We make commercial floor-care machines and sell them through distributors to supermarkets, clinics and offices. Customers who can't staff a night shift want a robot that sweeps, wet-scrubs, picks the water up and dust-mops hard floors in one pass.

1. Volume: 2,000 machines a year.
2. Size: at most 750 mm long, 650 mm wide and 600 mm high. At most 80 kg without water.
3. One pass must clean a path at least 400 mm wide.
4. It carries 22 L of clean water and takes back 15 L of dirty water before it has to stop. Clean water is filled and drained at the machine. One person carries the dirty water to a sink, with no more than 20 kg in a load.
5. It works for 4.5 h on a charge at an average draw of 250 W, on 25.6 V.
6. It charges at our present dock, which gives 13 A. The dock touches two upright contact faces at the robot's front, each 30 mm wide and 8 mm high, 144 mm apart between centres and 175 mm above the floor.
7. It travels at 1 m/s or more, and climbs and holds on a 6 degree ramp with all tanks full. From top speed on a level floor it stops within 500 mm, even if the power fails.
8. It finds its own way among shelves and people, stops when it touches something, and has an emergency stop. One person can push it aside when it is stopped or flat.
9. It lives with water, detergent and grit. Cleaning staff change worn brushes and cloths without tools.
10. This is a middle-priced machine: cost matters, but a night out of service costs the customer more.
11. We have no budget for press dies. A small team assembles with hand tools.

**Design reasoning**

Places are in mm: x to the side, y backward from the drive axle, z up from the floor.

**1. The heaviest machine is 107 kg.** The dry machine is 70 kg. Someone will refill the clean tank before emptying the dirty one, so I add 22 and 15 kg. On 6 degrees that pulls back with 107 × 9.81 × sin 6° = 110 N. Rolling resistance at an assumed 2% adds 21 N.

**2. Rollers across the machine, with a mop behind.** One disc brush for a 400 mm path is 400 mm long fore and aft, over half the permitted length. Two discs side by side still take 200 and don't sweep litter into a tray. Two 68 mm rollers at 80 centres take 148. The front one sweeps and the rear one scrubs.
- The scrub sleeve is 520 wide and the mop 540. The debris tray's mouth, 436 wide, is the narrowest point.
- Each roller has a 1 N m geared motor and a 24:28 toothed belt, so it gets 1.17 N m, or about 1.1 after losses, at 643 rpm. If the head's estimated 70 N all rests on one roller at a friction of 0.4, it needs 70 × 0.4 × 0.034 = 0.95 N m.
- Each roller is driven from one end and pulls out at the other, behind a cap and a turn latch.

**3. Water is lifted out of a narrow channel.** Two rubber blades at 16 centres follow the scrub roller. The front one is notched to let air and water in, and seals shut the ends. Thirteen 7 mm throats have 13 × 38.5 = 500 mm² together, close to the 491 mm² of the 25 mm bore riser. The manifold between them is narrower, 11 × 30 = 330 mm², so its loss of suction is to be tested. The bought blower gives 15 kPa. A relief valve keeps the tank within 6 kPa of suction; its front wall, 286 across and 2.7 thick in its recessed panels, then sees about 0.5 × 0.006 × 286² / 2.7² = 34 MPa. Glass-filled polypropylene breaks at about 70, but its creep has to be worked out.

**4. The dirty tank stands inside the clean one.** With the tanks side by side, 22 kg about 110 off centre would move a 92 kg machine's centre of mass 26 sideways. A horseshoe of clean water round a central dirty tank stays balanced. The dirty tank lifts out by a bail whose pivots stand over its load. The clean tank stays in, with a filler under the lid and a drain valve below.

**5. Hub motors leave the middle free.** A geared motor like the rollers' is 122 long. Starting at the tyre's inner face, x 190, it would end at x 68, among the heads of the lift pivots, which reach x 77.6. A gearless motor inside the 164 mm wheel avoids this.
- The ramp needs 131 × 0.082 / 2 = 5.4 N m a wheel. The motor gives 7 N m rated and 15 peak.
- At 140 rpm the robot runs at 1.2 m/s.
- Each wheel carries at most 525 N, 49 outside its clamp. With a factor of 3 for sills that is 77 N m. The axle's flatted, bored section (374 mm³) sees 206 MPa, against a yield of at least 305 for C45 steel; fatigue at the clamp is to be tested.
- The side walls stand over the clamps' outer ends, where this moment enters the frame.

**6. Stopping without tipping.** Two spring-applied brakes of 8 N m give 2 × 8 / 0.082 = 195 N without power. The centre of mass is estimated at 40 behind the axle and 184 high when dry, so the nose dips above 9.81 × 40 / 184 = 2.1 m/s². The brakes reach 195 / 70 = 2.8. Two sprung rollers, 62 ahead of the axle and 1.5 off the floor, catch it. They bear most with only the dirty tank full, the centre of mass then about 27 behind and 204 high: (195 × 204 - 834 × 27) / 62 = 280 N of their 360. The jolt is to be tested. A pull knob under the lid frees both brakes for pushing.

**7. The head sinks level and floats.** A single hinge at the frame pivots would drop the front roller 18 but the rear one only 12. Two pairs of 80 mm links keep the head level. Lifting the head off the floor takes about 70 × 79 / 50 = 111 N of the actuator's 400 N, and 12 of its 20 mm stroke. Its slotted eye lets the head rest on the floor by its own weight as brushes wear. The mop is pressed down by two springs and raised by a crank of 13 throw. At the top, springs and weight pull with about 75 N, at most 1 N m against the worm gear's 3.5.

**8. Energy low, electronics high.** Lead-acid at about 35 Wh/kg would weigh 33 kg for the same energy, and take the machine to 91 kg. A 12 kg lithium iron phosphate pack holds 25.6 × 45 = 1,152 Wh. It lies low behind the axle, which keeps weight on the castor. Control board, computer and wheel drive hang on a bulkhead ahead of the tanks.
- Two stop buttons are wired in series, one on the nose and one in the back. With the back one alone, someone in front would have to reach over the machine's whole length of 663. Either button drops the wheel and tool relays and opens the wheel drive's safe-torque-off input. The rubber edge round the skirt opens the relays too.
- A lidar in the front slot, a depth camera, four sonars and four line lasers watch the surroundings.
- Cables run under the dirty tank, rise at the bulkhead and go aft under the top tray. Those to the head hang in loops.

**Making 2,000 a year without press dies**
- Frame: S235 sheet, 2 to 6 thick, laser-cut, bent, located by tabs and welded. Each side wall is symmetrical, so one piece serves both sides.
- Wet head: stainless 430 plates, on which the tray's and caps' magnets hold, and an extruded aluminium hood with its screw ports and blade grooves in the profile.
- Covers: injection-moulded PC-ABS, 3 thick. Slides form the recesses that lie across the pull.
- Clean tank: rotomoulded HDPE, since it is a closed horseshoe.
- Wheel drum: gravity die cast, then turned for its bearing and magnets.
- Bought: motors, brakes, battery, blower, pump, valves, castor, sensors and screen.

**Assembly and service**
1. Weld and coat the frame. Fit the mop drive, mop, castor and anti-tip rollers.
2. Fit links, actuator, pump, valves, battery and electronics.
3. Build the head on the bench and pin it to the links. Clamp the wheels under the base plate.
4. Fit the front covers before the deck, because the ducts stand in line with their screws.
5. Lower in deck and clean tank. Add top tray, rear shell and side panels.
6. Drop in the dirty tank. Fit lid, rear deck and debris tray.

For service the battery slides out aft once its leads are unplugged and the side panels, the rear shell with its bracket and two screws from below are out. A side panel comes away after two screws.

**Against the brief**
- Volume and tooling: met; no metal piece needs a press die, and the flat foam gaskets need only a steel-rule one. Assembly time is to be tested. Hand tools don't make the tank parts' spin and hot-plate welds, so the moulders must be asked to.
- Size: met, 663 × 582 × 544 over the safety edge, within 750 × 650 × 600. Mass: met, 70 of 80 kg.
- Path: met, 436 at the tray's mouth against 400.
- Water: estimated 22.1 L clean and 15.05 L dirty at the sensor, both with almost no margin; to be tested by filling. The dirty tank is the smaller, so it must be emptied once within each clean fill. Filling and draining at the machine: met.
- Carrying: about 17 kg, estimated; to be weighed.
- Run time: 1,152 / 250 = 4.6 h when new, to be tested. The 4.5 h take 98% of the pack, so slight ageing misses them: a larger pack must be chosen. Rollers and blower at full rating draw 14 A, or 358 W, so the target holds only if they run well below that. At the pump's full 0.6 L/min a fill lasts 37 minutes.
- Dock: size, spacing and height of the contacts met; 45 / 13 = 3.5 h at full current. They lie 21 behind the safety edge, so the dock's reach is to be tested.
- Speed: met, 1.2 m/s where 1 is asked. Ramp: torque met with head and mop raised, 5.4 of 7 N m; the brakes hold 195 N against 110. Grip on a wet ramp is to be tested.
- Stopping: 1.2² / (2 × 195 / 107) = 395 mm plus the brakes' delay, which must stay under 105 / 1.2 = 88 ms; to be tested, on a wet floor too. Down a 6 degree ramp the brakes alone would need about 0.9 m from top speed. So ramps must be marked on the robot's map, and the controller must let it go down them at 0.8 m/s at most: 0.8² / (2 × (195 - 110) / 107) = 403 mm plus the delay. Neither is shown yet.
- Emergency stop: met, with a button at each end. The front one is 310 above the floor and ends 35 behind the safety edge, so it adds no length. Touch stop: missed in part; only the strip round the front skirt, 96 above the floor, feels contact, so a touch higher up or behind goes unnoticed. After a touch at top speed it pushes on for about 395 mm, so a slower approach or a deeper cushion must be worked out. Touch sensing must cover the upper front, the sides and the back too before release. More strips would feel only at their own heights, so the covers there must float on switches or carry sensing mats. Which of the two, the force that trips them and the gaps between the covers have still to be worked out. The model doesn't have this change yet: it still shows only the front skirt's strip. Navigation and pushing force: to be tested.
- Tool-free changes: met for rollers. The mop pad has only 32 mm under its raised holder, 22 of them free below the pad, and the rubber blades slide out sideways once the left end seal is pulled off; both to be tested by hand.
- Water, detergent and grit: to be tested.
- Cost: not costed.
- Nights out of service: not shown; wearing parts' lives, repair times and spares have to be worked out.

design.py (build123d, millimetres) builds the pieces and their assembly, and ends with product, the parts list, where each made piece names the folder of its shop programs. Its other words: bodies: what moves as one, the first standing still; joins: how the copies of a body hold; joints: a tree, each at 0 in the pose drawn; after: joints that move first; holds_by: the pair that keeps a setting, or hand, or load; stops: copies that meet at the end of a range; loops: pins that close a linkage; couples: gears, screws, belts and cables; followers: pushed along until they touch; rolls: how it runs on the floor; springs: their two ends; cables: drawn only; order: each copy with the way it comes from, and how far; show: about six seconds of the product at work; along: threaded on before the wire is fixed; carries: the load of its use; yearly: how many are made in a year; spec: the ratings, loads, sizes and flows of such a product; drives: what moves each axis; tools: tool points with their payload. Part 1 of 6:

FILE: design.py
"""The nose points to -y; the drive axle lies at y = 0."""

import math
from functools import cache
from itertools import accumulate

from build123d import *


ADD, CUT, KEEP = Mode.ADD, Mode.SUBTRACT, Mode.INTERSECT
SIDES = (1, -1)
FAR = 450  # beyond the robot's front, back and sides
DRAFT = 1  # degrees, on moulded faces
BLEND = 0.5  # the radius of a moulding's inside corners, as a share of its wall


def polar(radius, angle, u=0, v=0):
    return u + radius * math.cos(math.radians(angle)), v + radius * math.sin(math.radians(angle))


def ring_of(count, circle, first=0, u=0, v=0):
    return [polar(circle / 2, first + k * 360 / count, u, v) for k in range(count)]


def pairs(*places):
    """Each place and its twin across u = 0."""
    return [(side * p[0], *p[1:]) for p in places for side in SIDES]


# ---------------------------------------------------------------- sizes: body
WALL = 3  # of the covers
SEAM_Y = 56  # front shell meets rear shell; the body is widest here
CREASE_Z, RIM_Z = 416, 494
# height, half width, y of the front, y of the back, fullness of the front
BODY = [(30, 261, -320, 331, 3.9), (230, 253, -284, 332, 3.9), (CREASE_Z, 231, -246, 331, 4.0)]
BROW = [BODY[-1], (455, 228, -267, 330.5, 3.6), (RIM_Z, 227, -287, 330, 3.35)]
BACK_FULLNESS = [(30, 2.17), (RIM_Z, 2.32)]
SIDE_LEAN = 0.8  # degrees by which the flanks close in toward the nose
PROUD, LAP_GAP = 7, 0.3  # skirt and side panels stand off the black shells; their edges lap over them

SLOT_Z0, SLOT_Z1 = 212, 250  # lidar slot at the nose
SLOT = [(-300, SLOT_Z0), (-123, SLOT_Z0 + 3, 5), (-111, SLOT_Z1 - 3, 3), (-300, SLOT_Z1)]  # (y, z)
SLOT_BACK = [(0, -202), (100, -196), (165, -187), (203, -171), (225, -145), (240, -116), (258, -103)]  # (x, y) of the liner's back wall
SLOT_COVE = [(206, 16), (218, 6), (230, 2), (242, 0.5), (254, 0)]  # at a height, the wall stands so much further forward
LINER_WALL = 2.5
NICHE_W, LIDAR_Y = 60, -252
SPEAKER_Y, SPEAKER, SPEAKER_RIM = -184, (62, 35), 1.6  # face, size and wall of the frame behind each grille
GRILLE_X, GRILLE_Z, GRILLE_PITCH, GRILLE_SLOT = 102, 231, 4.6, 2.4
GRILLE_ROWS = [[(0, 12), (13.5, 8), (22, 4)], [(7, 10), (18, 7), (26, 3)]]  # alternate rows: (offset, length) of each slot
LIGHT_Z, LENS_TOP, LENS_PROUD = 480, RIM_Z - 0.6, 0.4  # the lenses end so far under lid and deck that the stubs of their gates are clear
FRONT_LIGHT = [(-320, LIGHT_Z - 1), (-188, LIGHT_Z + 1, 8), (-178, RIM_Z + 6), (-320, RIM_Z + 6)]
REAR_LIGHT = [(350, LIGHT_Z - 1), (236, LIGHT_Z + 1, 8), (229, RIM_Z + 6), (350, RIM_Z + 6)]
CAMERA_Z, CAMERA_MOUTH, CAMERA_WINDOW = 452, (130, 46), (86, 15)
CAMERA_AT, CAMERA_TILT = (0, -257, 455), 27  # the window's middle; it looks down
SONAR_W, SONAR_H = 39, 19
SONAR_BODY = (SONAR_W - 4.4, SONAR_H - 4.4)
FRONT_SONAR = (168, -217, 339)  # middle of the recess floor; looks ahead
SIDE_SONAR = (203, -192, 312)  # looks sideways; a deeper recess would leave a lump in the wall
TAB_X, TAB_Z, TAB_W, TAB_H, TAB_Y0, TAB_Y1 = 72, 175, 30, 8, -310, -286  # charging tabs
TAB_SLEEVE = (4.3, 6)  # bore, outside; the screw clamps the lead's ring terminal to the tab through this brass sleeve
STOP_Z, STOP_Y, STOP_RECESS = 345, 304, 64  # the stop button lies flush in a recess of the back
NOSE_STOP_AT, NOSE_STOP_TILT, NOSE_STOP_WALL, NOSE_STOP_FLAT = (0, -267.9, 310), -11.5, 2.5, 26  # a second one stands on a flat of the nose, square to its slope

SKIRT_SEAM_Y, SKIRT_Z, EDGE_Z, EDGE_H = -130, 90, 96, 8
SKIRT_NOSE, SKIRT_HALF, SKIRT_CORNER, SKIRT_BOW = -327, 287, 45, 33
EDGE_END_Y, EDGE_GLUE = -146, 0.1
EDGE_LEAD_X, EDGE_LEAD_D = -12, 3  # where the safety edge's lead goes through the skirt
# y of the band's upper edge, its height, the foot of its bevel, the crease of the flare
BAND = [(-310, 157, 136, 126), (-280, 160, 140, 127), (-225, 168, 148, 129), (-170, 178, 158, 132), (-145, 186, 165, 133), (-130, 197, 172, 134)]
SHOULDER = [(0.3, 0.93), (0.62, 0.78), (0.88, 0.45)]  # the flare at the sides: share of its reach, share of its rise
RAMP = [(0.25, 0.76), (0.52, 0.52), (0.82, 0.24)]  # the flare at the nose
SKIRT_SLOT, SKIRT_SLOT_Z, SKIRT_SLOT_Y = (94, 16), 114, -300
POD, POD_TURN, POD_TILT, POD_WINDOW, POD_HOLE = (122, -279, 166), 5, 25, (23, 20), (16, 13)  # a line laser's seat
POD_MOUTH_AT, POD_MOUTH_TURN, POD_MOUTH_TILT = (126, -303, 166), 13, -10
POD_MOUTH = [(-45, -30, 10), (45, -30, 10), (16, 14, 12), (-22, 14, 12)]
SIDE_POD, SIDE_POD_TILT = (246, -63, 200), 30
SIDE_POD_MOUTH = [(-50, -47, 14), (84, -47, 14), (19, 21, 18), (-21, 21, 14)]

# side panel (y, z): its edge, and the inner line of its bevel
PANEL_EDGE = [(-150, 180), (-130, 197), (-110, 232), (-83, 300), (-60, 362), (-35, 400), (0, 423), (57, 441), (115, 452), (168, 457), (205, 448),
              (232, 423), (247, 385), (263, 290), (277, 176), (289, 40), (291, 10)]
PANEL_BEVEL = [(-143, 164), (-117, 180), (-92, 218), (-64, 294), (-42, 355), (-19, 388), (9, 407), (61, 422), (116, 432), (165, 437), (196, 429),
               (217, 409), (231, 378), (250, 288), (266, 175), (279, 40), (281, 10)]
PANEL_Z = 40
DOOR = [(-102, 155, 14), (205, 155, 115), (234, 440, 62), (-34, 393, 62)]  # seam line of the inset panel
ARCH = [(-86, SKIRT_Z, 22), (-55, PANEL_Z, 14)]  # edge of the wheel arch
# along the arch: y, z, angle from upright, reach of the flare, its outer x
ARCH_FLARE = [(-150, 90, 0, 44, 287), (-125, 90, 0, 44, 287), (-100, 90, 0, 44, 287), (-89, 87, 28, 43, 286), (-80, 80, 54, 40, 285), (-66, 58, 58, 36, 282), (-52, 36, 58, 33, 279), (-38, 14, 58, 30, 276)]
DOOR_SEAM = (1.4, 0.6)  # wide, deep
PANEL_SCREWS = [(100, 434, 219), (266, 50, 168)]  # y, z, x of the frame's face
PANEL_BOSS, STUD, STUD_SLEEVE = (-118, 158), (4.2, 9, 2, 3), 10  # a ball stud holds the front corner: its thread, across and long, its collar and its pin
LAP = 6  # of the side panels and the skirt over the black shells
SHELL_FOOT_Z, BAND_TIP_Y, CUP_ROOM = 435, -97, 7.1  # the shells' edges under the side panel

DOME_Z, DOME_Y, DOME_FULLNESS, LID_RIM = 544, 20, 2.3, 7  # crown of the lid; height of its rim
LID_Y, LID_GAP = 113, 2.5  # rear edge of the lid
LID_COVES = (1, 0.8)  # inside its rear wall, and at the feet of the bosses that stand close before it
LID_STEP = (7, 3)  # at the sides a tongue of the rear deck reaches under the lid: long, high
HINGE_Y, HINGE_Z, HINGE_X, HINGE_LEAF_Z = 117, 524, 62, 514
SCREEN_Y, SCREEN_Z, SCREEN_TILT, SCREEN_SIZE = 216, 512, 6, (232, 140, 6)  # 10.1 inch
RIB_PITCH, RIB_H, RIB_T = 52, 8, 1.3

# ---------------------------------------------------------------- sizes: where the covers meet the frame
BOSS_D, PILOT, CLEAR = 8.5, 3.4, 4.6  # for 4.2 thread-forming screws
SHELL_BOSSES, SPACER_D, SPACER_WALL, SPACER_L = [(139, 452), (143, 266)], 10, 2.5, 77  # (x, z); long screws reach them through spacers
NOSE_Y, BAND_BOSS = -245, (184, 170)
CARRIER_Y, CARRIER_Z, CARRIER_H, CARRIER_SCREWS = -274, 138, 24, (-120, -75)  # the steel bow behind the skirt: its front, its middle, its height; y of its screws
SKIRT_BOSSES, SKIRT_RIB = pairs((50, CARRIER_Z), (150, CARRIER_Z)), (1.6, 20)  # each stands in a cross of ribs: thick, across
LINER_Y, LINER_BOSS = -172, (46, 231)
BACK_Y, BACK_SCREWS = 304, [(60, 122), (60, 194)]
HINGE_W, HINGE_HOLES, HINGE_ROWS = 40, 24, (14, 30)
DECK_SCREWS, DECK_SEAT_Z = [(140, 165), (60, 299)], 494  # beside the screen
CUP_D = 9  # sunk seat of a cover's screw
SCREEN_PORT = (0, 261, 40, 16, 6)  # x, y, wide, long, radius

# ---------------------------------------------------------------- sizes: frame
FLOOR, PLATE, SHEET, THIN = 6, 4, 3, 2  # steel sheet
M3, M4, M5, M6, M8 = 3, 4, 5, 6, 8  # tapped holes; a clearance hole is LOOSE times as wide
LOOSE, TAB_PLAY, WASHER = 1.1, 0.15, 1.6
BASE_Z = 100
BASE_TOP = BASE_Z + FLOOR
SIDE_X, SIDE_Y0, SIDE_Y1, SIDE_FLANGE = 165, -150, 240, 187  # outer face, ends and top flange of a side wall
SIDE_MIDDLE = (SIDE_Y0 + SIDE_Y1) / 2  # the walls are alike: each is symmetric about this y
SIDE_TAB, SIDE_HOSE, SMALL_HOLE_D = (110, 30), (145, 118), 14  # from the middle: a tab and its length; a hose hole and its height
FITTING_WINDOW, FITTING_NOTCH = (168, 200, -116, -70, 12), (174, -112, -72)  # in the deck and in a wall's flange; the clean tank's fittings hang free in them
BASE = [(0, -88), (SIDE_X, -88), (SIDE_X, 92, 4), (226, 92, 8), (226, 166, 12), (204, 228, 10), (SIDE_X + 3, 228, 4), (SIDE_X + 3, 244, 3), (156, 244, 2), (156, 276, 1), (110, 294, 8), (0, 294)]
PANEL_TAB, BACK_BRACKET, BACK_FOOT = (256, 274, 41), (76, 206, 277), pairs((55, 285))  # from y, to y, down to z; half width, up to z, foot from y; its screws
LEVER_SLOT, HOSE_SLOT, LEAD_HOLES, LEAD_HOLE_D = (-13, 7, -49, -0.8, 3), (82, 124, -6, 76, 16), [*pairs((111, -38)), (-112, 92)], 22
BLOWER_LEAD, BLOWER_LANE = (-149, 24), (-44, 42)  # where the blower's lead passes the deck, and where it turns ahead under the waste tank
DECK_Z, DECK_T = 211, 5
DECK_TOP = DECK_Z + DECK_T
DECK_HALF = PANEL_SCREWS[0][2] - PLATE - 2 * DECK_T
DECK = [(0, 82.5), (82.5, 82.5, 10), (82.5, 18.5, 33.5), (138.5, 18.5, 10), (138.5, -136.5, 10), (118, -136.5, 3), (118, -148, 3), (196, -148, 4), (DECK_HALF, -130, 8), (DECK_HALF, 175, 20), (186, 242, 12), (120, 296, 12), (0, 296)]
DECK_BOLT = (180, 170)  # x, and y from the walls' middle
TANK_STOP = (264, 40, 30)  # behind the clean tank: y, wide, high
POST_X, POST_Y, POST_W, POST_FOOT, POST_SCREW, POST_TOP_X = PANEL_SCREWS[0][2], PANEL_SCREWS[0][0], 36, 184, (9, 193), 200
TRAY_Z = 478
BULKHEAD = [(0, 152), (SIDE_X + 4, 152, 4), (SIDE_X + 4, 212, 4), (152, 236, 4), (152, TRAY_Z - 2 * SHEET), (0, TRAY_Z - 2 * SHEET)]
BULKHEAD_FACE = SIDE_Y0 - SHEET  # its front
SHELL_Y, PANEL_X = BULKHEAD_FACE - SPACER_L, SIDE_X + SPACER_L  # where the covers' bosses meet the spacers
TOP_LIP, TRAY_SCREW = (138, -180), (110, -169)
SHELF_Z = 186
SHELF = [(0, BULKHEAD_FACE), (SIDE_X, BULKHEAD_FACE, 0), (193, -190, 6), (193, NOSE_Y + 2 * SHEET), (40, NOSE_Y + 2 * SHEET, 4), (40, -278, 6), (0, -278)]
SHELF_NOTCHES, SHELF_TAB, SHELF_EAR = [(-136, -6), (66, 122)], (150, 20), (135, 161)  # the ear runs from this x outward, and down to this z
BRACKET_Z, BRACKET_W, CAMERA_BODY, CAMERA_HOLES = 440, 64, (90, 20, 20), 40

# ---------------------------------------------------------------- sizes: wheels; a profile is (r, x) about the axle
WHEEL_D, TYRE_X, TYRE_SEAT, TYRE_LIP, TREADS, TREAD = 164, (190, 238), 136, 66.6, 24, (3, 2.5)
AXLE_Z = WHEEL_D / 2
HUB_SCREWS, HUB_FACE, HUB_JOINT = ring_of(6, 127, 10), 236, 232
DRUM_BORE, STATOR_D, STATOR_X = 118, 108, (203, 225)
DRUM = [(15.5, 180), (19.5, 180), (19.98, 180.5), (19.98, 182.2), (28.5, 182.2), (28.5, 187), (67, 187), (TYRE_SEAT / 2, 188), (TYRE_SEAT / 2, HUB_JOINT - 1), (67, HUB_JOINT), (59.5, HUB_JOINT), (DRUM_BORE / 2, HUB_JOINT - 0.5),
        (DRUM_BORE / 2, STATOR_X[0]), (57, STATOR_X[0]), (56.5, 194, 3), (25.5, 194, 3), (25, 201), (22, 201), (22, 200), (18, 200), (17.49, 199.5), (17.49, 190), (14, 190), (14, 187), (15, 187), (15, 180.5)]  # inside
HUB_DISH = [(0, HUB_FACE - 1.5), (46, HUB_FACE - 1.5), (54, HUB_FACE)]
HUB_COVER = [*HUB_DISH, (67, HUB_FACE), (67.8, HUB_FACE - 0.8), (67.8, HUB_JOINT), (58.95, HUB_JOINT), (58.95, 230.5), (58.4, 230), (19, 230), (19, 223.5), (18.5, 223),
             (14.5, 223), (13.99, 223.5), (13.99, 231), (12, 231), (12, 232.5), (0, 232.5)]  # inside
AXLE_D, AXLE_FLATS, AXLE_X, FLATS_X, AXLE_BORE, BORE_X = 17, 14, 128, 179, 9, 210
AXLE = [(0, AXLE_X), (8, AXLE_X), (8.47, AXLE_X + 0.5), (8.47, 189), (8.505, 189.5), (8.505, 200), (11.2, 200), (11.2, 206), (9.985, 206), (9.985, 219.5), (9.5, 220), (8, 220), (8, 223),
        (6.005, 223), (6.005, 230.5), (5.5, 231), (0, 231)]
KEY_W, KEY_X, KEY_FLOOR = 6, (207, 219), 6.5  # DIN 6885 A 6 x 6 x 12
LEAD_SLOT = (6, 204, 212)  # where the motor's lead leaves the axle: wide, from, to
WHEEL_BEARINGS = {"6003": (17, 22.8, 35, 10, 190), "6001": (12, 17.1, 28, 8, 223)}  # bore, inner ring, outside, wide, x
BRAKE_D, BRAKE_X, DISC_D, DISC_X, DISC_SCREWS = 93.5, (166, FLATS_X, 185), 81, DRUM[3][1], ring_of(4, 48, 45)
BRAKE_PLAY = 0.2  # over the axle's flats; the retaining compound fills it
CLAMP_L, CLAMP_W, CLAMP_GAP, CLAMP_SCREWS = 37, 46, 1, [(136, 15), (154, 15)]
CASTOR_Y, CASTOR_D, CASTOR_W, CASTOR_TRAIL, CASTOR_PLATE, CASTOR_HOLES = 246, 75, 25, 30, (60, 60, 2.5), (48, 48)  # plate
# Two sprung rollers ahead of the axle catch the nose when the brakes fall in; they run clear of the floor, and give way to a ramp
TIP_AT, TIP_D, TIP_W, TIP_GAP, TIP_TRAVEL, TIP_EARS, TIP_STEM, TIP_FOOT = (134, -62), 40, 16, 1.5, 10, 18, 14, 56
TIP_Z = TIP_GAP + TIP_D / 2

# ---------------------------------------------------------------- sizes: cleaning head; places are (y, z)
ROLLER_D, ROLLER_Z, HEAD_Y, ROLLER_PITCH = 68, 52, -183, 80
SWEEP, SCRUB = (HEAD_Y - ROLLER_PITCH / 2, ROLLER_Z), (HEAD_Y + ROLLER_PITCH / 2, ROLLER_Z)
SCRUB_W, SWEEP_W, SLEEVE_D, TUFT_ROWS, TUFT_PITCH, TUFT, TUFT_TWIST = 520, 482, 46, 4, 6, (3.6, 3), 200
TUBE_D, TUBE_WALL, TUBE_X = 40, 2, 253
END_X, HEAD_Z, HOOD_BACK, HOOD_R, HOOD_WALL, BACK_WALL = 261, 28, -86, 37, 3, 6
END_FACE = END_X + SHEET
BELT_PITCH, BELT_W, BELT_TEETH, MOTOR_TEETH, ROLLER_TEETH, BELT_SPAN = 3, 9, 67, 24, 28, 61.47  # 3MGT
BELT_BACK, BELT_LAND, BELT_TOOTH = 0.8, 0.38, [(0.35, 1.15), (0.65, 0.94), (0.88, 0.55), (1.1, 0)]
MOTOR = (HEAD_Y, ROLLER_Z + math.sqrt(BELT_SPAN ** 2 - (ROLLER_PITCH / 2) ** 2))
MOTOR_D, MOTOR_L, MOTOR_PILOT, MOTOR_HOLES, MOTOR_X = 42, 122, 25, ring_of(4, 35), END_X - SHEET
MOTOR_PLATE, MOTOR_CLAMPS = [(7, -22, 3), (19, -10, 10), (34, 0, 5), (34, 14, 5), (12, 23, 8)], pairs((27, 7))  # about the motor's axis
TENSION, SHAFT_WINDOW = (-0.5, 2), 13  # the motor is set so far down or up to tension its belt
END_PLATE = [(-271, HEAD_Z, 3), (HOOD_BACK, HEAD_Z - 2, 4), (HOOD_BACK, 84, 8), (-120, 100, 8), (-145, 100, 4), (-149, 119, 8), (-217, 119, 8), (-221, 100, 4), (-245, 100, 8), (-271, 88, 3)]
BLADE_NOTCH = (-109, 40)  # the blades slide out through the left plate: from this y, up to this z
END_FLANGE_Y, END_FLANGE_Z, END_FLANGE_X = -277, (37, 84), {1: 249, -1: 236}
PORTS, PORT_D = [(-232, 93), (-134, 93), (-102, 73)], 9.4  # screw ports of the hood
DRIP, DRIP_D, DRIP_HOLES, DRIP_PITCH, CUSP_Z, VALLEY_Z = (HEAD_Y, 68), 7, 12, 42, 61, 76
# The squeegee: two blades that lie over on the floor shut in a low channel. Air comes in through the front blade's notches, sweeps the water to the middle,
# and lifts it through a row of throats into a closed manifold
BLADES, BEAD_D, BEAD_SEAT, BLADE_T, BLADE_HALF, LAY_OVER = [(-106, 37), (-90, 37)], 4, 8, 2, END_X - 2.2, 4
BLADE_H, CHANNEL_Y = BLADES[0][1] - ROLLER_Z + ROLLER_D / 2 + LAY_OVER, (BLADES[0][0] + BLADES[1][0]) / 2
NOTCHES, NOTCH_PITCH, NOTCH = 16, 32, (10, 7)
WEB_Z, MANIFOLD_Z, THROATS, THROAT_PITCH, THROAT_D = (38, 41), 71, 13, 9, 7
SEAL_PEG_X, END_SEAL = 253, (2, 24, 16)  # a rubber flap shuts each end of the channel: thick, wide, high
STUB_X, STUB_Z, DUCT_D, DUCT_WALL = 96, 56, 28, 1.5
STUB_L, STUB_SCREWS = 28, ring_of(2, 40, 30)
BOSS_PILOT, BOSS_HOLES = 20, ring_of(3, 30, 90)
BOSS = [(8.4, 233), (12.5, 233), (13, 233.5), (13, 256), (19, 256), (19, END_X), (9.98, END_X), (9.98, 263.1), (9.55, 263.5), (7, 263.5), (7, 262.5), (7.995, 262.5), (7.995, 233.4)]
DRIVE_HEX, SHAFT_FLAT = 14, 7
SOCKET_FLOOR, SOCKET_HEX = 209.4, (213, 231)  # the plug's blind socket; its floor bears on the shaft's nose, which keeps the roller off the boss
DRIVE_SHAFT = [(0, 210), (4.5, 210), (5, 210.5), (5, 214), (6.5, 214), (8.1, 215.6), (8.1, 232), (5, 232), (5, 242.5), (4.005, 242.5), (4.005, 275.1), (3.6, 275.5), (0, 275.5)]  # the bearings' seat is 8 m5
DRIVE_PLUG = [(0, 207), (17.3, 207), (17.9, 207.6), (17.9, TUBE_X), (TUBE_D / 2, TUBE_X), (TUBE_D / 2, 255), (14.5, 255), (14, 254.5), (14, SOCKET_HEX[1]), (8.4, SOCKET_HEX[1]),
              (7, SOCKET_HEX[1] - 1.4), (7, SOCKET_FLOOR), (0, SOCKET_FLOOR)]
IDLE_PLUG = [(0, 238), (17.3, 238), (17.9, 238.6), (17.9, TUBE_X), (TUBE_D / 2, TUBE_X), (TUBE_D / 2, 255), (6, 255), (6, 258.5), (4.004, 258.5), (4.004, 265.1), (3.6, 265.5), (0, 265.5)]  # its bearing is pressed on, and leaves with the roller
ROLLER_BEARINGS, IDLE_BEARING = [(8, 10.6, 16, 5, x) for x in (242.5, 257.5)], (8, 12.5, 22, 7, 258.5)
BEARING_SPACER = (8.1, 10.5, sum(ROLLER_BEARINGS[0][3:]), ROLLER_BEARINGS[1][4])  # between their inner rings: bore, outside, from, to
PULLEY_X, PULLEY_FLANGE, PULLEY_FACE, PULLEY_SCREW = 264.4, 0.8, 9.6, 270
COVER_X, COVER_SEAT, COVER_R, COVER_WALL = 278, 273, (17, 20), 2  # belt cover: its face, its screw's seat, radii at motor and roller
COVER_EARS, EAR_R, COVER_BOSS = [(-115, 40), (-165, 35)], 4.5, (11, 1)  # the boss stands over the roller's shaft: across, high
CAP_X, CAP_WALL, GRIP_X, GRIP = 269, 2.5, 279, (-239, -208, 49, 70, 3)
CAP = [(-272, HEAD_Z, 10), (-188, HEAD_Z, 3), (-188, 72, 12), (-204, 88, 12), (-272, 88, 3)]
CAP_LINES, CAP_GROOVE = [[(-266, 80), (-212, 80), (-195, 62)], [(-273, 59), (-255, 59)]], (0.8, 0.4, 20)  # grooves in its face: wide, deep, the radius of their bend
LATCH, LATCH_TIP, LATCH_R, LATCH_X, LATCH_SWING = (-180, 42), (-187, 62), (7.5, 6.5), (CAP_X + 0.2, 272.8), (-10, 227)
LATCH_SCREW, LATCH_CORD, CAP_MAGNET = (4, 10, 4.5), 1.5, (-262, 38)  # DIN 923 M3: shoulder, its length, thread
BIN_HALF, BIN_CORNER, BIN_BACK, BIN_Z, BIN_WALL, BIN_SILL = 230, -302, -261, (37, 79), 2.5, 43  # debris tray
BIN_CHAMFER = 1.2
BIN_APEX, BIN_BOW = -347, 1150  # its front: where the tangents at the corners meet, and the radius
BIN_MAGNETS, MAGNET = pairs((150, -279)), (10, 3)
FLAP_T, FLAP_FOOT, FLAP_LIP = 1.5, 12, (-249, 22)  # litter pushes the lip aside
STRIP_SCREWS = [(k * 95, BIN_BACK - 6.5) for k in (-1, 0, 1)]  # two strips hold the flap, each short enough to be tumbled
FLAP_SCREWS = pairs(*((BIN_HALF / 2 + x, y) for x, y in STRIP_SCREWS))
BUMPER, BUMPER_SIZE = (-247, 59), (22, 26, 17)

# ---------------------------------------------------------------- sizes: lifts
LINK_L, LINK_RISE, LINK_R, LINK_X, LINK_WEB = 80, 8, 9, 62, (-64, -20)  # the links lie outside x = 62, on the flanges of their bushes
LINK_PLAY = 0.7  # at each side, for the scatter of bends and welds
LINK_TILT = math.degrees(math.asin(LINK_RISE / LINK_L))
HEAD_PINS, HEAD_DROP = [(-68, 84), (-68, 48)], ROLLER_Z - ROLLER_D / 2
FRAME_PINS = [polar(LINK_L, -LINK_TILT, *pin) for pin in HEAD_PINS]
YOKE_Z, YOKE_Y, YOKE_SCREWS = (38, 93), -58, pairs((35, 50), (35, 81))
LEVER_X, LEVER_PIN, LEVER_BACK, LEVER_TAB = -5, (-36, 52), -16, 16  # its pin and its rear edge as the link lies level


def lever_pin(tilt):
    """Where the lever's pin is, with the links tilted up by so much."""
    return polar(math.hypot(*LEVER_PIN), math.degrees(math.atan2(*LEVER_PIN[::-1])) - tilt, *FRAME_PINS[0])


LIFT_PIN = lever_pin(LINK_TILT)
ANCHOR, PIVOT_SCREW, STROKE, RAM_D, SLIDER_D = (99, LIFT_PIN[1]), (8, 10, M6, 11), 20, 9, 10
ANCHOR_DROP = 18  # the lug's shoulder lies so far under its pin, clear of the actuator as this tilts with the sinking head
MOP_Y, MOP_Z, MOP_LIFT, PAD, HOLDER, ROD_X = 138, 21, 11, (540, 76, 10), (490, 60, 8), 205
PILE, PILE_TUFTS = [(0, 4, 3), (4, 9, 0), (9, 14, 1.5), (14, 18, 4)], 150  # rows of the pad's fringe: from, to, set back by
HOLDER_TOP = MOP_Z + HOLDER[2]
ROD_D, ROD_L, SPRING_D, SPRING_WIRE, SPRING_FREE, SPRING_COILS = 10, 90, 16, 1.2, 55, 7
SHOE = [(4.2, HOLDER_TOP), (13.5, HOLDER_TOP), (14, HOLDER_TOP + 0.5), (14, 48), (13, 49), (9.5, 49), (8.5, 48), (8.5, 35), (4.2, 35)]
GUIDE_HOLE = 20
GUIDE = [(5.6, 61), (13, 61), (14, 62), (14, BASE_Z), (10.04, BASE_Z), (10.04, 108.4), (9.6, 109), (5.6, 109), (5.1, 108.5), (5.1, 61.5)]
CRANK_AT, CRANK_D, CRANK_Y, WORM_HOLES = (0, 112, 70), 42, (7, 19), [(x, y) for x in (-35, 13) for y in (-15, 15)]  # y from the gearbox's face
THROW = 13  # the crank lifts the mop clear, and lets it sink 4 below the floor
CRANK_SET = math.degrees(math.asin((THROW - MOP_LIFT) / THROW))
STIRRUP_Y, STIRRUP_W, STIRRUP_WINDOW, STIRRUP_SCREWS = 134, 56, (40, 36), pairs((14, 154))
HOME_AT, HOME_SWITCH = (26, 91), (8, 13, 21, 10)  # it sees the stirrup when the mop is right up: thread, flats, length before and behind its seat

# ---------------------------------------------------------------- sizes: tanks and ducts
TANK_WALL, TANK_DRAFT, TANK_Z = 3.5, 0.6, (150, DECK_TOP, 388, 480)  # waste tank: floor, step, overhang, rim
TANK_HALF, TANK_FRONT, TANK_BACK, TANK_R, TANK_STEP, TANK_OVERHANG = 148, -138, 84, 14, 8, 64
TANK_BAY = TANK_HALF - TANK_OVERHANG  # half the width of the bay that reaches aft between riser and muffler, from the floor to the overhang
PORT_X, PORT_Y = TANK_HALF - TANK_OVERHANG / 2, TANK_BACK - TANK_OVERHANG / 2  # riser and blower stand in the notches beside the bay
PANEL_DEEP = 0.8
STEP_COVE, COVE_SUNK = 1.3, 0.03  # the fillet under the tank's side steps clears the deck
TANK_PANELS, TANK_PANEL, TANK_GROOVE = (185, 252, 319), (176, 40, 8), (-34, 16, 5, 365)  # groove: y, wide, deep, up to z
GRIP_Z, GRIP_PLATE, GRIP_SLOT, GRIP_SCREWS, GRIP_DEEP = 400, (140, 56, 12), (100, 18), pairs((58, 18), (58, -18)), 20
BAIL_BEND, BAIL_TAB, BAIL_EYE = 10, (70, 506), (54, 15)  # a finger lifts the bail by the eye in its tab: wide, up to z
GRIP_SEAT = 1.4  # what is left of its gasket's thickness
BAIL_AT, BAIL_T, BAIL_H, BAIL_FRONT, BAIL_SWING, RIVET_D, RIVET_GRIP = (-36, 471), 5, 15, -147, 155, 5, 9.8  # the pivots stand over the filled tank's centre of mass
BAIL_PLAY = 1  # between each leg and the tank; the legs pass the cover's edge
LEDGE_HALF = 116  # the bail rests on a ledge
PIPE_D, PIPE_TOP = 30, 455
DUCT_SEAL, SEAL_GAP, RELIEF_D = (24, 42, 10), 7.2, 16  # a foam ring, and the gap that it is squeezed into
AIR_DUCT = (47, 18)  # on the cover: wide, high
SPOUT_D, SPOUT_Z, SPOUT_COLLAR = 45, PIPE_TOP + SEAL_GAP, 4  # the cover reaches down to the blower's standpipe
GASKET_T, TANK_LID_RIM, TANK_LID_SPIGOT, SPIGOT_INSET = 4, 6, 6, TANK_WALL + 2.8
GASKET_INSET = (SPIGOT_INSET + 0.1, SPIGOT_INSET + 0.1 - GASKET_T)
HANDLE_Y, HANDLE_W, HANDLE_H, HANDLE_D = -60, 120, 26, 14
COVER_RIBS, COVER_RIB = (-66, -22, 22, 66, 100), (2.4, 15)  # under the cover, clear of its cage and of the riser's mouth: thick, deep
CAGE_AT, CAGE, CAGE_Z, BALL_D = (-102, -88), (50, 50, 5), 412, 30  # the cage stands off the tank's walls, so that air comes from all sides
CAGE_SLOT, CAGE_PITCH, CAGE_BAND = 11, 14, 3  # wide slots keep the air too slow to draw the float up
FILTER_T, EXHAUST, EXHAUST_Z = 6, (25, 1.5), (92, DECK_TOP + 10)  # the pipe leads the air out under the base plate: across, wall
TANK_SENSORS, TANK_SENSOR = [(92, 440), (118, 440)], (12, 17, 13, 24)  # tank full, tank in place; sizes as for the mop's home switch
BASKET_Y, BASKET_HALF, BASKET_Z, BASKET_SLOTS, BASKET_PITCH = (25, 78), (141, 94), (TANK_Z[2] + TANK_WALL, 422, PIPE_TOP), 8, 16  # it bridges the bay
CLEAN_Z, CLEAN_WALL, CLEAN_R, WELL_X, WELL_Y = (DECK_TOP, 470), 5, 9, 156, 88  # clean tank
CLEAN = [(0, WELL_Y), (WELL_X, WELL_Y, 10), (WELL_X, -146, 13), (205, -146, 13), (212, -90, 100), (212, 140, 200), (188, 222, 200), (138, 284, 150), (74, 314, 40), (34, 314, 13), (34, 262, 16), (0, 262)]
FILLER, FILLER_D, FILLER_BORE, FILLER_Z, GAUGE, OUTLET = (-187, 20), 32, 22, 486, (-184, -122), (-184, -100)
FILLER_HOLE, FILLER_COLLAR = 38, (31, 41)  # in the top tray; a foam collar takes up the tank's scatter
FITTING_D, FITTING_PITCH, FITTING_L = 12, 1, 6  # the probe's M12 x 1
DRAIN, DRAIN_Z, WELD_FLANGE = (-OUTLET[0], OUTLET[1]), 192, (24, 4)  # both fittings are spin-welded to the tank's floor
DRAIN_AT, DRAIN_EARS, DRAIN_TOP, DRAIN_BORE = (DRAIN[0], 196), [(DRAIN[0], 163), (DRAIN[0], 217)], 144, 10  # the drain valve
DUCT_Z, DUCT_Y, DUCT_HALF, SEAT_D, SEAT_NECK, SEAT_Z, RISER_Z = 374, 86, 30, 44, 34, 358, (190, 378)
MUFFLER_D, MUFFLER_TOP, BLOWER_D, BLOWER_Z, EXHAUST_D, MUFFLER_SCREWS = 61, 340, 55, 290, 24, ring_of(2, 42)
FOAM_D, FOAM_WALL, FOAM_Z = 54, 13, (DECK_TOP + 12, BLOWER_Z)
TRAY_INSET, TRAY_OPENING, TRAY_PADS = (15, 5), (-160, 160, -149, 88, 10), pairs((55, 290))  # the pads stand on the clean tank
UPSTAND, SPILL_AT, SPILL_D, SPILL_Z = (6, 2), (-156, -184.5), (9, 5.4), 458  # rims keep spilt water on the tray, and a spout leads it away

# ---------------------------------------------------------------- sizes: electrics
BATTERY, BATTERY_H, BATTERY_SCREWS = [(0, 110), (158, 110, 6), (158, 258, 10), (110, 297, 10), (0, 297)], 103, pairs((100, 205))
BATTERY_RECESS = (160, 2)  # between its two runners the pack stands clear of the screws that come up through the base plate
BATTERY_X, ENABLE_X = -140, -133  # power and enable contacts in the pack's socket
MAIN_SWITCH, PANEL_THREAD = (-121.5, -222), 16  # under the lid; M16 x 1
RELEASE_AT, RELEASE_L, RELEASE_PULL, RELEASE_LUG = (156, -186), 35, 12, (175, 138)  # the knob that lifts both brakes by hand; (x, z) of its cables at the brakes
BOWDEN_R, BOWDEN_X, BOWDEN_Y = 50, 195, -200  # those cables' bends; the right one comes down at this x beside the lidar's shelf, and crosses to this y
BOARD_AT, BOARD, BOARD_HOLES, BOARD_T, STANDOFF = (-73, 350), (140, 150), (128, 96), 1.6, 8
# the board's sockets: the edge that they look out of, and their places along it from its middle; then those that look ahead
SOCKETS = {(0, -1): {"battery": -55, "right roller": -39.5, "mop lift": -26.5, "charger": -11, "water": 5, "blower": 18, "head lift": 37, "floor sensor": 48.5, "left roller": 61.5},
           (0, 1): {"front light": -58, "level probe": -45, "rear light": -33, "stop button": -21, "sonars": -6, "tank sensors": 10}}
FACE_SOCKETS = {"wheel power": (-45, 49), "wheel drive": (54, -34), "computer": (54, 34)}
FUSE_PEGS, PEG_INSET = [(-52.75, -41.6), (-63.75, 20.4)], 4.68  # locating pegs of the fuse holders and of the Micro-Fit sockets
# Nano-Fit sockets for 5 V and the stop button, so that no 24 V plug fits them: their rows, and the pins in a row
NANO_FIT = {"mop lift": (2, 4), "floor sensor": (2, 3), "level probe": (2, 2), "sonars": (2, 2), "tank sensors": (2, 2), "stop button": (1, 4)}
NANO_PITCH, NANO_PEG = 2.5, (1.7, 3.22)  # a peg stands before each end of a row: across, from the board's edge
COMPUTER_AT, COMPUTER, SERVO_AT, SERVO, EAR = (68, 380), (110, 100, 38), (68, 292), (110, 56, 32), 8
POWER_PORT, SIGNAL_PORT, COMPUTER_PORT = (72, 304), (32, 282), (32, 384)  # (x, z) of the sockets in their fronts
LIDAR_BASE, LIDAR_Z, LIDAR_D, LIDAR_HOLES = (70, 54), (209, 232, 247), (52, 44), [(0, LIDAR_Y - 18), *pairs((26, LIDAR_Y + 18))]
PUMP_AT, PUMP_EARS, VALVE_AT, VALVE_EARS, WATER_Z = (-72, -60), [(-45, -30), (-99, 0)], (-10, -72), [(-35, -61), (15, -61)], SIDE_HOSE[1]
RISE_Y, LANE_Z, CROSS_Z, TOP_Z = -164, 132, 142, 472.5  # looms rise before the bulkhead, run under the waste tank, cross there, and run aft over the clean tank


# ---------------------------------------------------------------- sketch and body helpers
def spot(axis, at, u, v):
    """The point (u, v) of the plane across an axis. X: (y, z), Y: (x, z), Z: (x, y)."""
    return Vector({"X": (at, u, v), "Y": (u, at, v), "Z": (u, v, at)}[axis])


def way(axis, sign=1):
    return spot(axis, sign, 0, 0)


def rect(u0, u1, v0, v1, r=0):
    return [(u0, v0, r), (u1, v0, r), (u1, v1, r), (u0, v1, r)]


def centred(u, v, wide, high, r=0):
    return rect(u - wide / 2, u + wide / 2, v - high / 2, v + high / 2, r)


def both(half):
    """The corners of an outline that is symmetric about u = 0, from those at u >= 0."""
    return [*half, *[(-c[0], *c[1:]) for c in half[::-1] if c[0]]]


def about(centre, places):
    return [(centre[0] + u, centre[1] + v, *more) for u, v, *more in places]


def flipped(corners, side):
    return [(side * c[0], *c[1:]) for c in corners]


def grown(corners, by):
    """The same outline, larger all round by so much."""
    points = [Vector(c[0], c[1]) for c in corners]
    hand = math.copysign(1, sum(a.cross(b).Z for a, b in zip(points, points[1:] + points[:1])))
    out = []
    for k, c in enumerate(corners):
        a, b = (points[k] - points[k - 1]).normalized(), (points[(k + 1) % len(points)] - points[k]).normalized()
        p = points[k] + Vector(a.Y + b.Y, -a.X - b.X) * (hand * by / (1 + a.dot(b)))
        r = c[2] if len(c) > 2 else 0
        out.append((p.X, p.Y, r and max(r + by * hand * math.copysign(1, a.cross(b).Z), 0.3)))
    return out

def outline(points, radii):
    """A closed wire through corners, each rounded by its radius."""
    ends, edges = [], []
    for k, (p, r) in enumerate(zip(points, radii)):
        a, b = (points[k - 1] - p).normalized(), (points[(k + 1) % len(points)] - p).normalized()
        half = math.radians(a.get_angle(b)) / 2
        run = r / math.tan(half)
        ends.append((p + a * run, p + (a + b).normalized() * (r / math.sin(half) - r) if r else None, p + b * run))
    for (start, middle, end), following in zip(ends, ends[1:] + ends[:1]):
        if middle is not None:
            edges.append(Edge.make_three_point_arc(start, middle, end))
        if (following[0] - end).length > 1e-5:
            edges.append(Edge.make_line(end, following[0]))
    return Wire(edges)


def facing(face, axis):
    return face if face.normal_at().dot(way(axis)) > 0 else -face


def sketch(axis, at, corners):
    """A face across an axis, from corners (u, v) or (u, v, radius)."""
    return facing(Face(outline([spot(axis, at, *c[:2]) for c in corners], [c[2] if len(c) > 2 else 0 for c in corners])), axis)


def disc(axis, at, u, v, d):
    return Face(Wire.make_circle(d / 2, Plane(spot(axis, at, u, v), z_dir=way(axis))))


def prism(axis, start, end, corners):
    return Solid.extrude(sketch(axis, start, corners), way(axis, end - start))


def drafted(axis, start, end, corners, draft=DRAFT):
    """A prism that has these corners at its start and narrows toward its end."""
    tip = grown(corners, -abs(end - start) * math.tan(math.radians(draft)))
    return Solid.make_loft([sketch(axis, start, corners).outer_wire(), sketch(axis, end, tip).outer_wire()], ruled=True)


def rod(axis, start, end, u, v, d, draft=0):
    """A round bar, hole or boss of diameter d at its start; with draft it narrows toward its end."""
    plane, long = Plane(spot(axis, start, u, v), z_dir=way(axis, end - start)), abs(end - start)
    return Solid.make_cone(d / 2, d / 2 - long * math.tan(math.radians(draft)), long, plane) if draft else Solid.make_cylinder(d / 2, long, plane)


def curve(rows, at):
    """The values of the smooth curve through rows (place, value, value, ...) at a place."""
    weights = [math.prod((at - b[0]) / (a[0] - b[0]) for b in rows if b is not a) for a in rows]
    return [sum(w * r[k] for w, r in zip(weights, rows)) for k in range(1, len(rows[0]))]


def solve(inside, low, high):
    """Where, between low and high, inside() stops being true."""
    for _ in range(40):
        middle = (low + high) / 2
        low, high = (middle, high) if inside(middle) else (low, middle)
    return low


def evenly(points, **more):
    return Edge.make_spline(points, parameters=list(range(len(points))), **more)


def closed(edge, *corners):
    """A wire of a curve and straight lines from its end, through corners, to its start."""
    points = [edge @ 1, *map(Vector, corners), edge @ 0]
    return Wire([edge, *(Edge.make_line(a, b) for a, b in zip(points, points[1:]))])


def swept(sections, curved=1, steps=None):
    """A solid through flat sections, each a list of corners; the first so many of each lie on a curve."""
    rails = [Edge.make_spline([Vector(p) for p in row], parameters=steps or list(range(len(row)))) for row in zip(*sections)]
    faces = [Face.make_surface_from_curves(a, b) for a, b in zip(rails[curved - 1:], rails[curved:] + rails[:1])]
    if curved > 1:
        faces += Shell.make_loft([Wire([rail]) for rail in rails[:curved]]).faces()
    faces = Shell(faces).faces()
    edges = [edge for face in faces for edge in face.edges()]
    ends = [Face(wire) for wire in Wire.combine([edge for edge in edges if edges.count(edge) == 1])]
    return Solid(Shell([*faces, *ends]))


def runs(points):
    """The distance along a line of points to each of them."""
    return [0, *accumulate(math.dist(a[:2], b[:2]) for a, b in zip(points, points[1:]))]


def holes(axis, start, end, places, d, draft=0):
    return [rod(axis, start, end, u, v, d, draft) for u, v in places]


def countersinks(axis, face, out, places, d):
    """Seats for ISO 10642 heads in a face that looks along the axis (out is 1) or against it."""
    return [Solid.make_cone(1.12 * d, d / 2, 0.62 * d, Plane(spot(axis, face, u, v), z_dir=way(axis, -out))) for u, v in places]


def bent(axis, start, end, line, t, radius=None):
    """Sheet of thickness t whose middle follows a line; the bends' inner radius is t, unless one is given."""
    points, radius = [Vector(*p) for p in line], radius or t
    ways = [(b - a).normalized() for a, b in zip(points, points[1:])]
    sides = {side: [] for side in SIDES}
    for p, a, b in zip(points, ways[:1] + ways, ways + ways[-1:]):
        turn = round(a.cross(b).Z, 6)
        for side, corners in sides.items():
            q = p + Vector(-a.Y - b.Y, a.X + b.X) * (side * t / 2 / (1 + a.dot(b)))
            corners.append((q.X, q.Y, turn and (radius if turn * side > 0 else radius + t)))
    return prism(axis, start, end, sides[1] + sides[-1][::-1])


def half_section(profile):
    """The face that is revolved about z, from corners (r, z)."""
    return sketch("Y", 0, profile)


def hexagon(af, u=0, v=0):
    return ring_of(6, af / math.cos(math.radians(30)), 0, u, v)


def belted(a, ra, b, rb):
    """The corners of an outline that is stretched round two circles."""
    along = math.degrees(math.atan2(b[1] - a[1], b[0] - a[0]))
    half = 90 + math.degrees(math.asin((rb - ra) / math.dist(a, b)))
    corners = []
    for centre, r, middle, span in ((b, rb, along, half), (a, ra, along + 180, 180 - half)):
        corners += [(*polar(r / math.cos(math.radians(span / 2)), middle + side * span / 2, *centre), r - 0.01) for side in (-1, 1)]
    return corners


def at(point, direction, x_dir=None):
    """The place at a point whose z runs in a direction."""
    return Plane(point, x_dir=x_dir, z_dir=direction).location


def rounded(body, axis, end, radius):
    """A body whose first (0) or last (-1) face along an axis has rounded edges."""
    return body.fillet(radius, body.faces().sort_by(Axis((0, 0, 0), way(axis)))[end].edges())


def inside_corners(body, where=lambda middle: True):
    """The sharp inside edges of a body whose middles meet a condition."""
    sides = {}
    for face in body.faces():
        for edge in face.edges():
            if where(edge @ 0.5):
                sides.setdefault(edge, []).append(face.normal_at(edge @ 0.5))
    return ShapeList(edge for edge, normals in sides.items() if normals[0].cross(normals[-1]).dot(edge % 0.5) < -0.5)


def corners_at(body, axis, place):
    """Those that lie in a plane across an axis."""
    return inside_corners(body, lambda middle: abs(middle.dot(way(axis)) - place) < 0.01)


def seats(axis, face, out, places):
    """The places of screws whose heads bear on a face and look along the axis (out is 1) or against it."""
    return [at(spot(axis, face, u, v), way(axis, out)) for u, v in places]


# ---------------------------------------------------------------- the body's shape
def plan(z, out=0):
    """Half width, reach ahead of and behind the seam, and fullness of the body at a height, out from its skin."""
    half, front, back, n = curve(BODY, z) if z <= CREASE_Z else curve(BROW, min(z, RIM_Z + 4))
    return half + out, SEAM_Y - front + out, back - SEAM_Y + out, n


def flank(y, z, out=0):
    """The x of the skin at (y, z); 0 beyond its ends."""
    half, ahead, behind, n = plan(z, out)
    if y > SEAM_Y:
        n, = curve(BACK_FULLNESS, z)
        return half * max(1 - ((y - SEAM_Y) / behind) ** n, 0) ** (1 / n)
    return (half - (SEAM_Y - y) * math.tan(math.radians(SIDE_LEAN))) * max(1 - ((SEAM_Y - y) / ahead) ** n, 0) ** (1 / n)


def reach(x_dir, y_dir, z, out=0, centre=SEAM_Y):
    """How far the skin lies from the centre line at that y, in a level direction."""
    return solve(lambda r: abs(r * x_dir) < flank(centre + r * y_dir, z, out), 0, 2 * FAR)


def nose(x, z, out=0):
    """The y of the skin's front at (x, z)."""
    return SEAM_Y - solve(lambda r: abs(x) < flank(SEAM_Y - r, z, out), 0, 2 * FAR)


def section(z, out, middle, span=140, count=41):
    """The body's outline at a height, span degrees to each side of a direction (270 is the nose), closed by a chord."""
    turns = [polar(1, middle + span * (2 * k / (count - 1) - 1)) for k in range(count)]
    ways = [(0.8 * c, s) for c, s in turns]
    return closed(evenly([Vector(c * (r := reach(c, s, z, out)), SEAM_Y + s * r, z) for c, s in ways]))


@cache
def hull(out, middle):
    """The body as a solid, true round the nose (270), the back (90) or the left side (0)."""
    with BuildPart() as body:
        for low, high, count in ((BODY[0][0] + out / 2, CREASE_Z, 5), (CREASE_Z, RIM_Z + 3 - out / 8, 4)):
            loft([Face(section(low + (high - low) * k / (count - 1), out, middle, 140 if middle else 85, 41 if middle else 27)) for k in range(count)])
    return body.solid()


def stadium(u, v, wide, high):
    return centred(u, v, wide, high, high / 2 - 0.6)


def funnel(*rims):
    """A recess that opens from its floor to its mouth, each a plane and the corners on it."""
    return Solid.make_loft([outline([plane.from_local_coords(c[:2]) for c in corners], [c[2] for c in corners]) for plane, corners in rims], ruled=True)


def looking(at, turn, tilt):
    """The plane at a point that faces ahead, turned toward +x and tilted down."""
    c, s = polar(1, turn)
    level, down = polar(1, tilt)
    return Plane(at, x_dir=(c, s, 0), z_dir=(s * level, -c * level, -down))


CAMERA_PLANE = looking(CAMERA_AT, 0, CAMERA_TILT)
NOSE_STOP_PLANE = looking(NOSE_STOP_AT, 0, NOSE_STOP_TILT)
POD_PLANES = {side: looking((side * POD[0], *POD[1:]), side * POD_TURN, POD_TILT) for side in SIDES}
SIDE_POD_PLANES = {side: looking((side * SIDE_POD[0], *SIDE_POD[1:]), side * 90, SIDE_POD_TILT) for side in SIDES}


def camera_recess(depth):
    skin = looking((0, nose(0, CAMERA_Z) - 4, CAMERA_Z), 0, CAMERA_TILT)
    return funnel((CAMERA_PLANE.offset(-depth), grown(stadium(0, 0, *CAMERA_WINDOW), 0.7 * depth)), (skin, grown(stadium(0, 0, *CAMERA_MOUTH), 4.5 + 1.7 * depth)))


def front_pod(side, depth):
    mouth = looking(POD_MOUTH_AT, POD_MOUTH_TURN, POD_MOUTH_TILT)
    pod = funnel((POD_PLANES[1].offset(-depth), grown(centred(0, 0, *POD_WINDOW, 1.5), 0.8 * depth)), (mouth, grown(POD_MOUTH, 1.3 * depth)))
    return pod if side > 0 else pod.mirror(Plane.YZ)


def front_sonar(side, depth):
    x, y, z = FRONT_SONAR
    return drafted("Y", y + depth, -280, grown(stadium(side * x, z, SONAR_W, SONAR_H), depth), -DRAFT)


def side_sonar(side, depth):
    """The recess is drawn by a slide; the back of its sleeve leaves the core along y, so it widens toward the wall."""
    x, y, z = SIDE_SONAR
    if not depth:
        return drafted("X", side * x, side * 250, stadium(y, z, SONAR_W, SONAR_H), -DRAFT)
    high, front, back = SONAR_H / 2 + depth + 0.3, y - SONAR_W, y + SONAR_W / 2 + depth + 0.5
    sleeve = prism("X", side * (x - 5), side * 250, [(front, z - high - 0.8), (back, z - high, high - 1), (back, z + high, high - 1), (front, z + high + 0.8)])
    return sleeve & prism("Z", 0, FAR, flipped([(x - depth - 0.7, front - 1), (x - depth, back + 1), (FAR, back + 1), (FAR, front - 1)], side))


def tab_pocket(side, depth):
    return drafted("Y", TAB_Y1 + depth, -320, grown(centred(side * TAB_X, TAB_Z, TAB_W + 0.2, TAB_H + 0.2, 1), depth), -DRAFT)


@cache
def upper_skin(depth):
    """All that lies behind the upper shell's skin, depth into its wall."""
    with BuildPart() as skin:
        add(hull(-depth, 270))
        add([camera_recess(depth), *(cup(side, depth * 0.8) for cup in (front_sonar, side_sonar) for side in SIDES)], mode=CUT)
    return skin.solid()


@cache
def band_skin(depth):
    with BuildPart() as skin:
        add(hull(-depth, 270))
        add([tab_pocket(side, depth * 0.8) for side in SIDES], mode=CUT)
    return skin.solid()


def under_panel(first, last):
    """Points LAP inside the side panel's edge."""
    points = [Vector(*a) + (Vector(*b) - Vector(*a)).normalized() * LAP for a, b in zip(PANEL_EDGE, PANEL_BEVEL)]
    return [(p.X, p.Y) for p in points[first:last + 1]]


def side_view(spline, *corners):
    """A prism across the robot: a curve through points (y, z), closed through corners."""
    edge = Edge.make_spline([(-FAR, *p) for p in spline])
    return Solid.extrude(Face(closed(edge, *[(-FAR, *c) for c in corners])), (2 * FAR, 0, 0))


def across(corners):
    return prism("X", -FAR, FAR, corners)


def bosses(places, face_y, within):
    """Screw bosses that stand on a front cover's inside and end at face_y."""
    return [boss for x, z in places for boss in rod("Y", face_y, face_y - 60, x, z, BOSS_D, -0.6).intersect(within).solids()]


def pilots(places, face_y, out):
    return [rod("Y", face_y, nose(abs(x) + 1.5, z, out), x, z, PILOT, 0.55) for x, z in places]


def skirt_lip():
    """The left half of the skirt's lower edge, from the nose to the seam."""
    side_x = SKIRT_HALF - (SKIRT_SEAM_Y - SKIRT_NOSE) * math.tan(math.radians(SIDE_LEAN))
    with BuildLine() as lip:
        corner = (side_x + 0.4, SKIRT_NOSE + SKIRT_BOW)
        TangentArc((0, SKIRT_NOSE), corner, tangent=(1, 0))
        Line(corner, (SKIRT_HALF, SKIRT_SEAM_Y))
        fillet(lip.vertices().sort_by(Axis.Y)[1], SKIRT_CORNER)
    return lip.wire()


@cache
def skirt_stations(count=22):
    """Upright half-planes round the skirt: their level direction from the middle of its seam, the lip's distance, and its slant to them."""
    lip, stations = skirt_lip(), []
    for k in range(count + 1):
        to = lip @ (k / count) - Vector(0, SKIRT_SEAM_Y)
        stations.append((to.X / to.length, to.Y / to.length, to.length, abs(to.normalized().cross(lip % (k / count)).Z)))
    stations.sort(key=lambda s: s[0])
    return [(-c, *rest) for c, *rest in stations[:0:-1]] + stations


def shoulder(shares, top, foot, depth):
    """The flare from its crease (top) to its lip (foot), as points (out, up), depth into its wall."""
    points = [Vector(*top), *(Vector(top[0] + (foot[0] - top[0]) * a, foot[1] + (top[1] - foot[1]) * b) for a, b in shares), Vector(*foot)]
    ways = [(points[min(k + 1, len(points) - 1)] - points[max(k - 1, 0)]).normalized() for k in range(len(points))]
    inner = [p + Vector(t.Y, -t.X) * depth for p, t in zip(points, ways)]
    inner[0] = points[0] + Vector(-depth, -depth * (1 + ways[0].Y) / ways[0].X)
    inner[-1] = points[-1] + Vector(-depth, -0.3 * depth)
    return [(p.X, p.Y) for p in inner]


@cache
def band_lines():
    return [evenly([(row[0], row[k]) for row in BAND]) for k in (1, 2, 3)]


def band_heights(y):
    return [(line @ solve(lambda t: (line @ t).X < y, 0, 1)).Y for line in band_lines()]


@cache
def skirt_skin(depth):
    """All that lies behind the skirt's skin, depth into its wall; it runs on above the band's edge."""
    sections = []
    for c, s, lip, slant in skirt_stations():
        def out_at(z, out):
            return reach(c, s, z, out - depth, SKIRT_SEAM_Y)

        edge, bevel, crease = band_heights(SKIRT_SEAM_Y + s * reach(c, s, 165, 0, SKIRT_SEAM_Y))
        side = min(abs(c) * 1.03, 1) ** 6
        shares = [(a * side + p * (1 - side), b * side + q * (1 - side)) for (a, b), (p, q) in zip(SHOULDER, RAMP)]
        flare = shoulder(shares, (reach(c, s, crease, PROUD, SKIRT_SEAM_Y), crease), (lip, EDGE_Z + 5), depth * (1 + 1 / slant) / 2)
        flare[0] = (out_at(flare[0][1], PROUD), flare[0][1])
        core, low, high = 20 - 2 * depth, SKIRT_Z - 8 - depth, edge + 26 + depth
        line = [(flare[-1][0], low), (core, low), (core, high), (out_at(high, WALL + LAP_GAP), high), (out_at(edge, WALL + LAP_GAP), edge), (out_at(bevel, PROUD), bevel)]
        sections.append([(c * r, SKIRT_SEAM_Y + s * r, z) for r, z in flare + line])
    return swept(sections, len(RAMP) + 2)


def skirt_slot(depth):
    return drafted("Y", SKIRT_SLOT_Y + depth, -340, grown(stadium(0, SKIRT_SLOT_Z, *SKIRT_SLOT), depth), -2 * DRAFT)


def pod_window(plane, axis):
    """The opening in a pod's floor, drawn along the pull."""
    u, v = (plane.origin.X, plane.origin.Z) if axis == "Y" else (plane.origin.Y, plane.origin.Z)
    at = plane.origin.dot(way(axis))
    return prism(axis, at - 10, at + 10, centred(u, v, *POD_HOLE, 1))


def slot_room(depth):
    """The lidar slot, taken depth into the liner's wall; floor and ceiling close in toward its back."""
    back = Edge.make_spline(both(SLOT_BACK[::-1]))

    def level(z, cove):
        line = []
        for k in range(31):
            fade = 1 - abs(k / 15 - 1) ** 4
            line.append(back @ (k / 30) + Vector(0, 0, 1).cross(back % (k / 30)) * (cove * fade ** 2 - depth * (1 + cove * fade / 50)) + Vector(0, 0, z))
        return Face(closed(evenly(line), (line[-1].X, -330 - depth, z), (line[0].X, -330 - depth, z)))

    with BuildPart() as room:
        loft([level(*row) for row in SLOT_COVE])
        add(across([(-340, SLOT_Z0 - 0.8 - depth), (-95, SLOT_Z0 + 3 - depth), (-95, SLOT_Z1 - 2.4 + depth), (-340, SLOT_Z1 + 0.8 + depth)]), mode=KEEP)
    return room.solid()


def bevel_wedge(depth):
    """What the bevel along the side panel's edge takes away, from outside down to depth into its wall."""
    sections = []
    for (y0, z0), (y1, z1) in zip(PANEL_EDGE, PANEL_BEVEL):
        edge, crest = Vector(flank(y0, z0, WALL + LAP_GAP - depth), y0, z0), Vector(flank(y1, z1, PROUD - depth), y1, z1)
        low, high = edge + (edge - crest) * (0.3 + depth / 20), crest + (crest - edge) * 0.35
        sections.append([low, high, high + Vector(20, 0, 0), low + (edge - crest) / 2 + Vector(40, 0, 0)])
    return swept(sections, steps=runs(PANEL_EDGE))


def arch_flare(depth):
    sections = []
    for y, z, angle, wide, outer in ARCH_FLARE:
        up, back = polar(1, angle)
        root = flank(y + back * wide, z + up * wide, PROUD) if y > SKIRT_SEAM_Y else flank(SKIRT_SEAM_Y, z + wide, PROUD)
        flare = shoulder(SHOULDER, (root - 2, wide + 0.3), (outer, 11), depth)
        line = [(flare[-1][0], -8 - depth), (235 - depth, -8 - depth), (235 - depth, flare[0][1])]
        sections.append([(x, y + back * u, z + up * u) for x, u in flare + line])
    return swept(sections, len(SHOULDER) + 2)


def side_pod(depth):
    mouth = looking((SIDE_POD[0] + 19, *SIDE_POD[1:]), 90, 0)
    return funnel((SIDE_POD_PLANES[1].offset(-depth), grown(centred(0, 0, *POD_WINDOW, 1.5), depth)), (mouth, grown(SIDE_POD_MOUTH, 1.3 * depth)))


def screw_cup(axis, seat, u, v, depth, out):
    """The sunk seat of a cover's screw; the frame's face lies at seat."""
    return rod(axis, seat + WALL * 0.8 - depth * 0.8, seat + out, u, v, CUP_D + 1.6 * depth, -DRAFT)


@cache
def panel_skin(depth):
    """All that lies behind the left side panel's skin, depth into its wall."""
    with BuildPart() as skin:
        add(hull(PROUD - depth, 0))
        add(bevel_wedge(depth), mode=CUT)
        add(arch_flare(depth))
        add([side_pod(depth * 0.8), *(screw_cup("X", x, y, z, depth, 45) for y, z, x in PANEL_SCREWS)], mode=CUT)
    return skin.solid()


def stop_recess(depth):
    return rod("Y", STOP_Y - depth, 345, 0, STOP_Z, STOP_RECESS - 14 + 2 * depth, -18)


@cache
def rear_skin(depth):
    with BuildPart() as skin:
        add(hull(-depth, 90))
        add([stop_recess(depth), *(screw_cup("Y", BACK_Y, x, z, depth, 40) for x, z in pairs(*BACK_SCREWS))], mode=CUT)
    return skin.solid()


def dome_height(x, y):
    half, ahead, behind, n = plan(RIM_Z)
    long, n = (ahead + DOME_Y - SEAM_Y, n) if y < DOME_Y else (behind + SEAM_Y - DOME_Y, 2.5)
    n = 2 + (n - 2) * min(abs(y - DOME_Y) / long * 1.5, 1)
    out = (abs(x / half) ** n + abs((y - DOME_Y) / long) ** n) ** (1 / n)
    return RIM_Z + LID_RIM + (DOME_Z - RIM_Z - LID_RIM) * (1 - out ** DOME_FULLNESS)


@cache
def dome(depth):
    """All that lies under the lid's and the rear deck's crown, depth into their wall."""
    crest = Face.make_surface_from_array_of_points([[(x, y, dome_height(x, y)) for x in range(-240, 241, 40)] for y in range(-300, 341, 40)], tol=0.15, min_deg=3)
    return Solid.extrude(crest.moved(Location((0, 0, -depth))), (0, 0, -150))
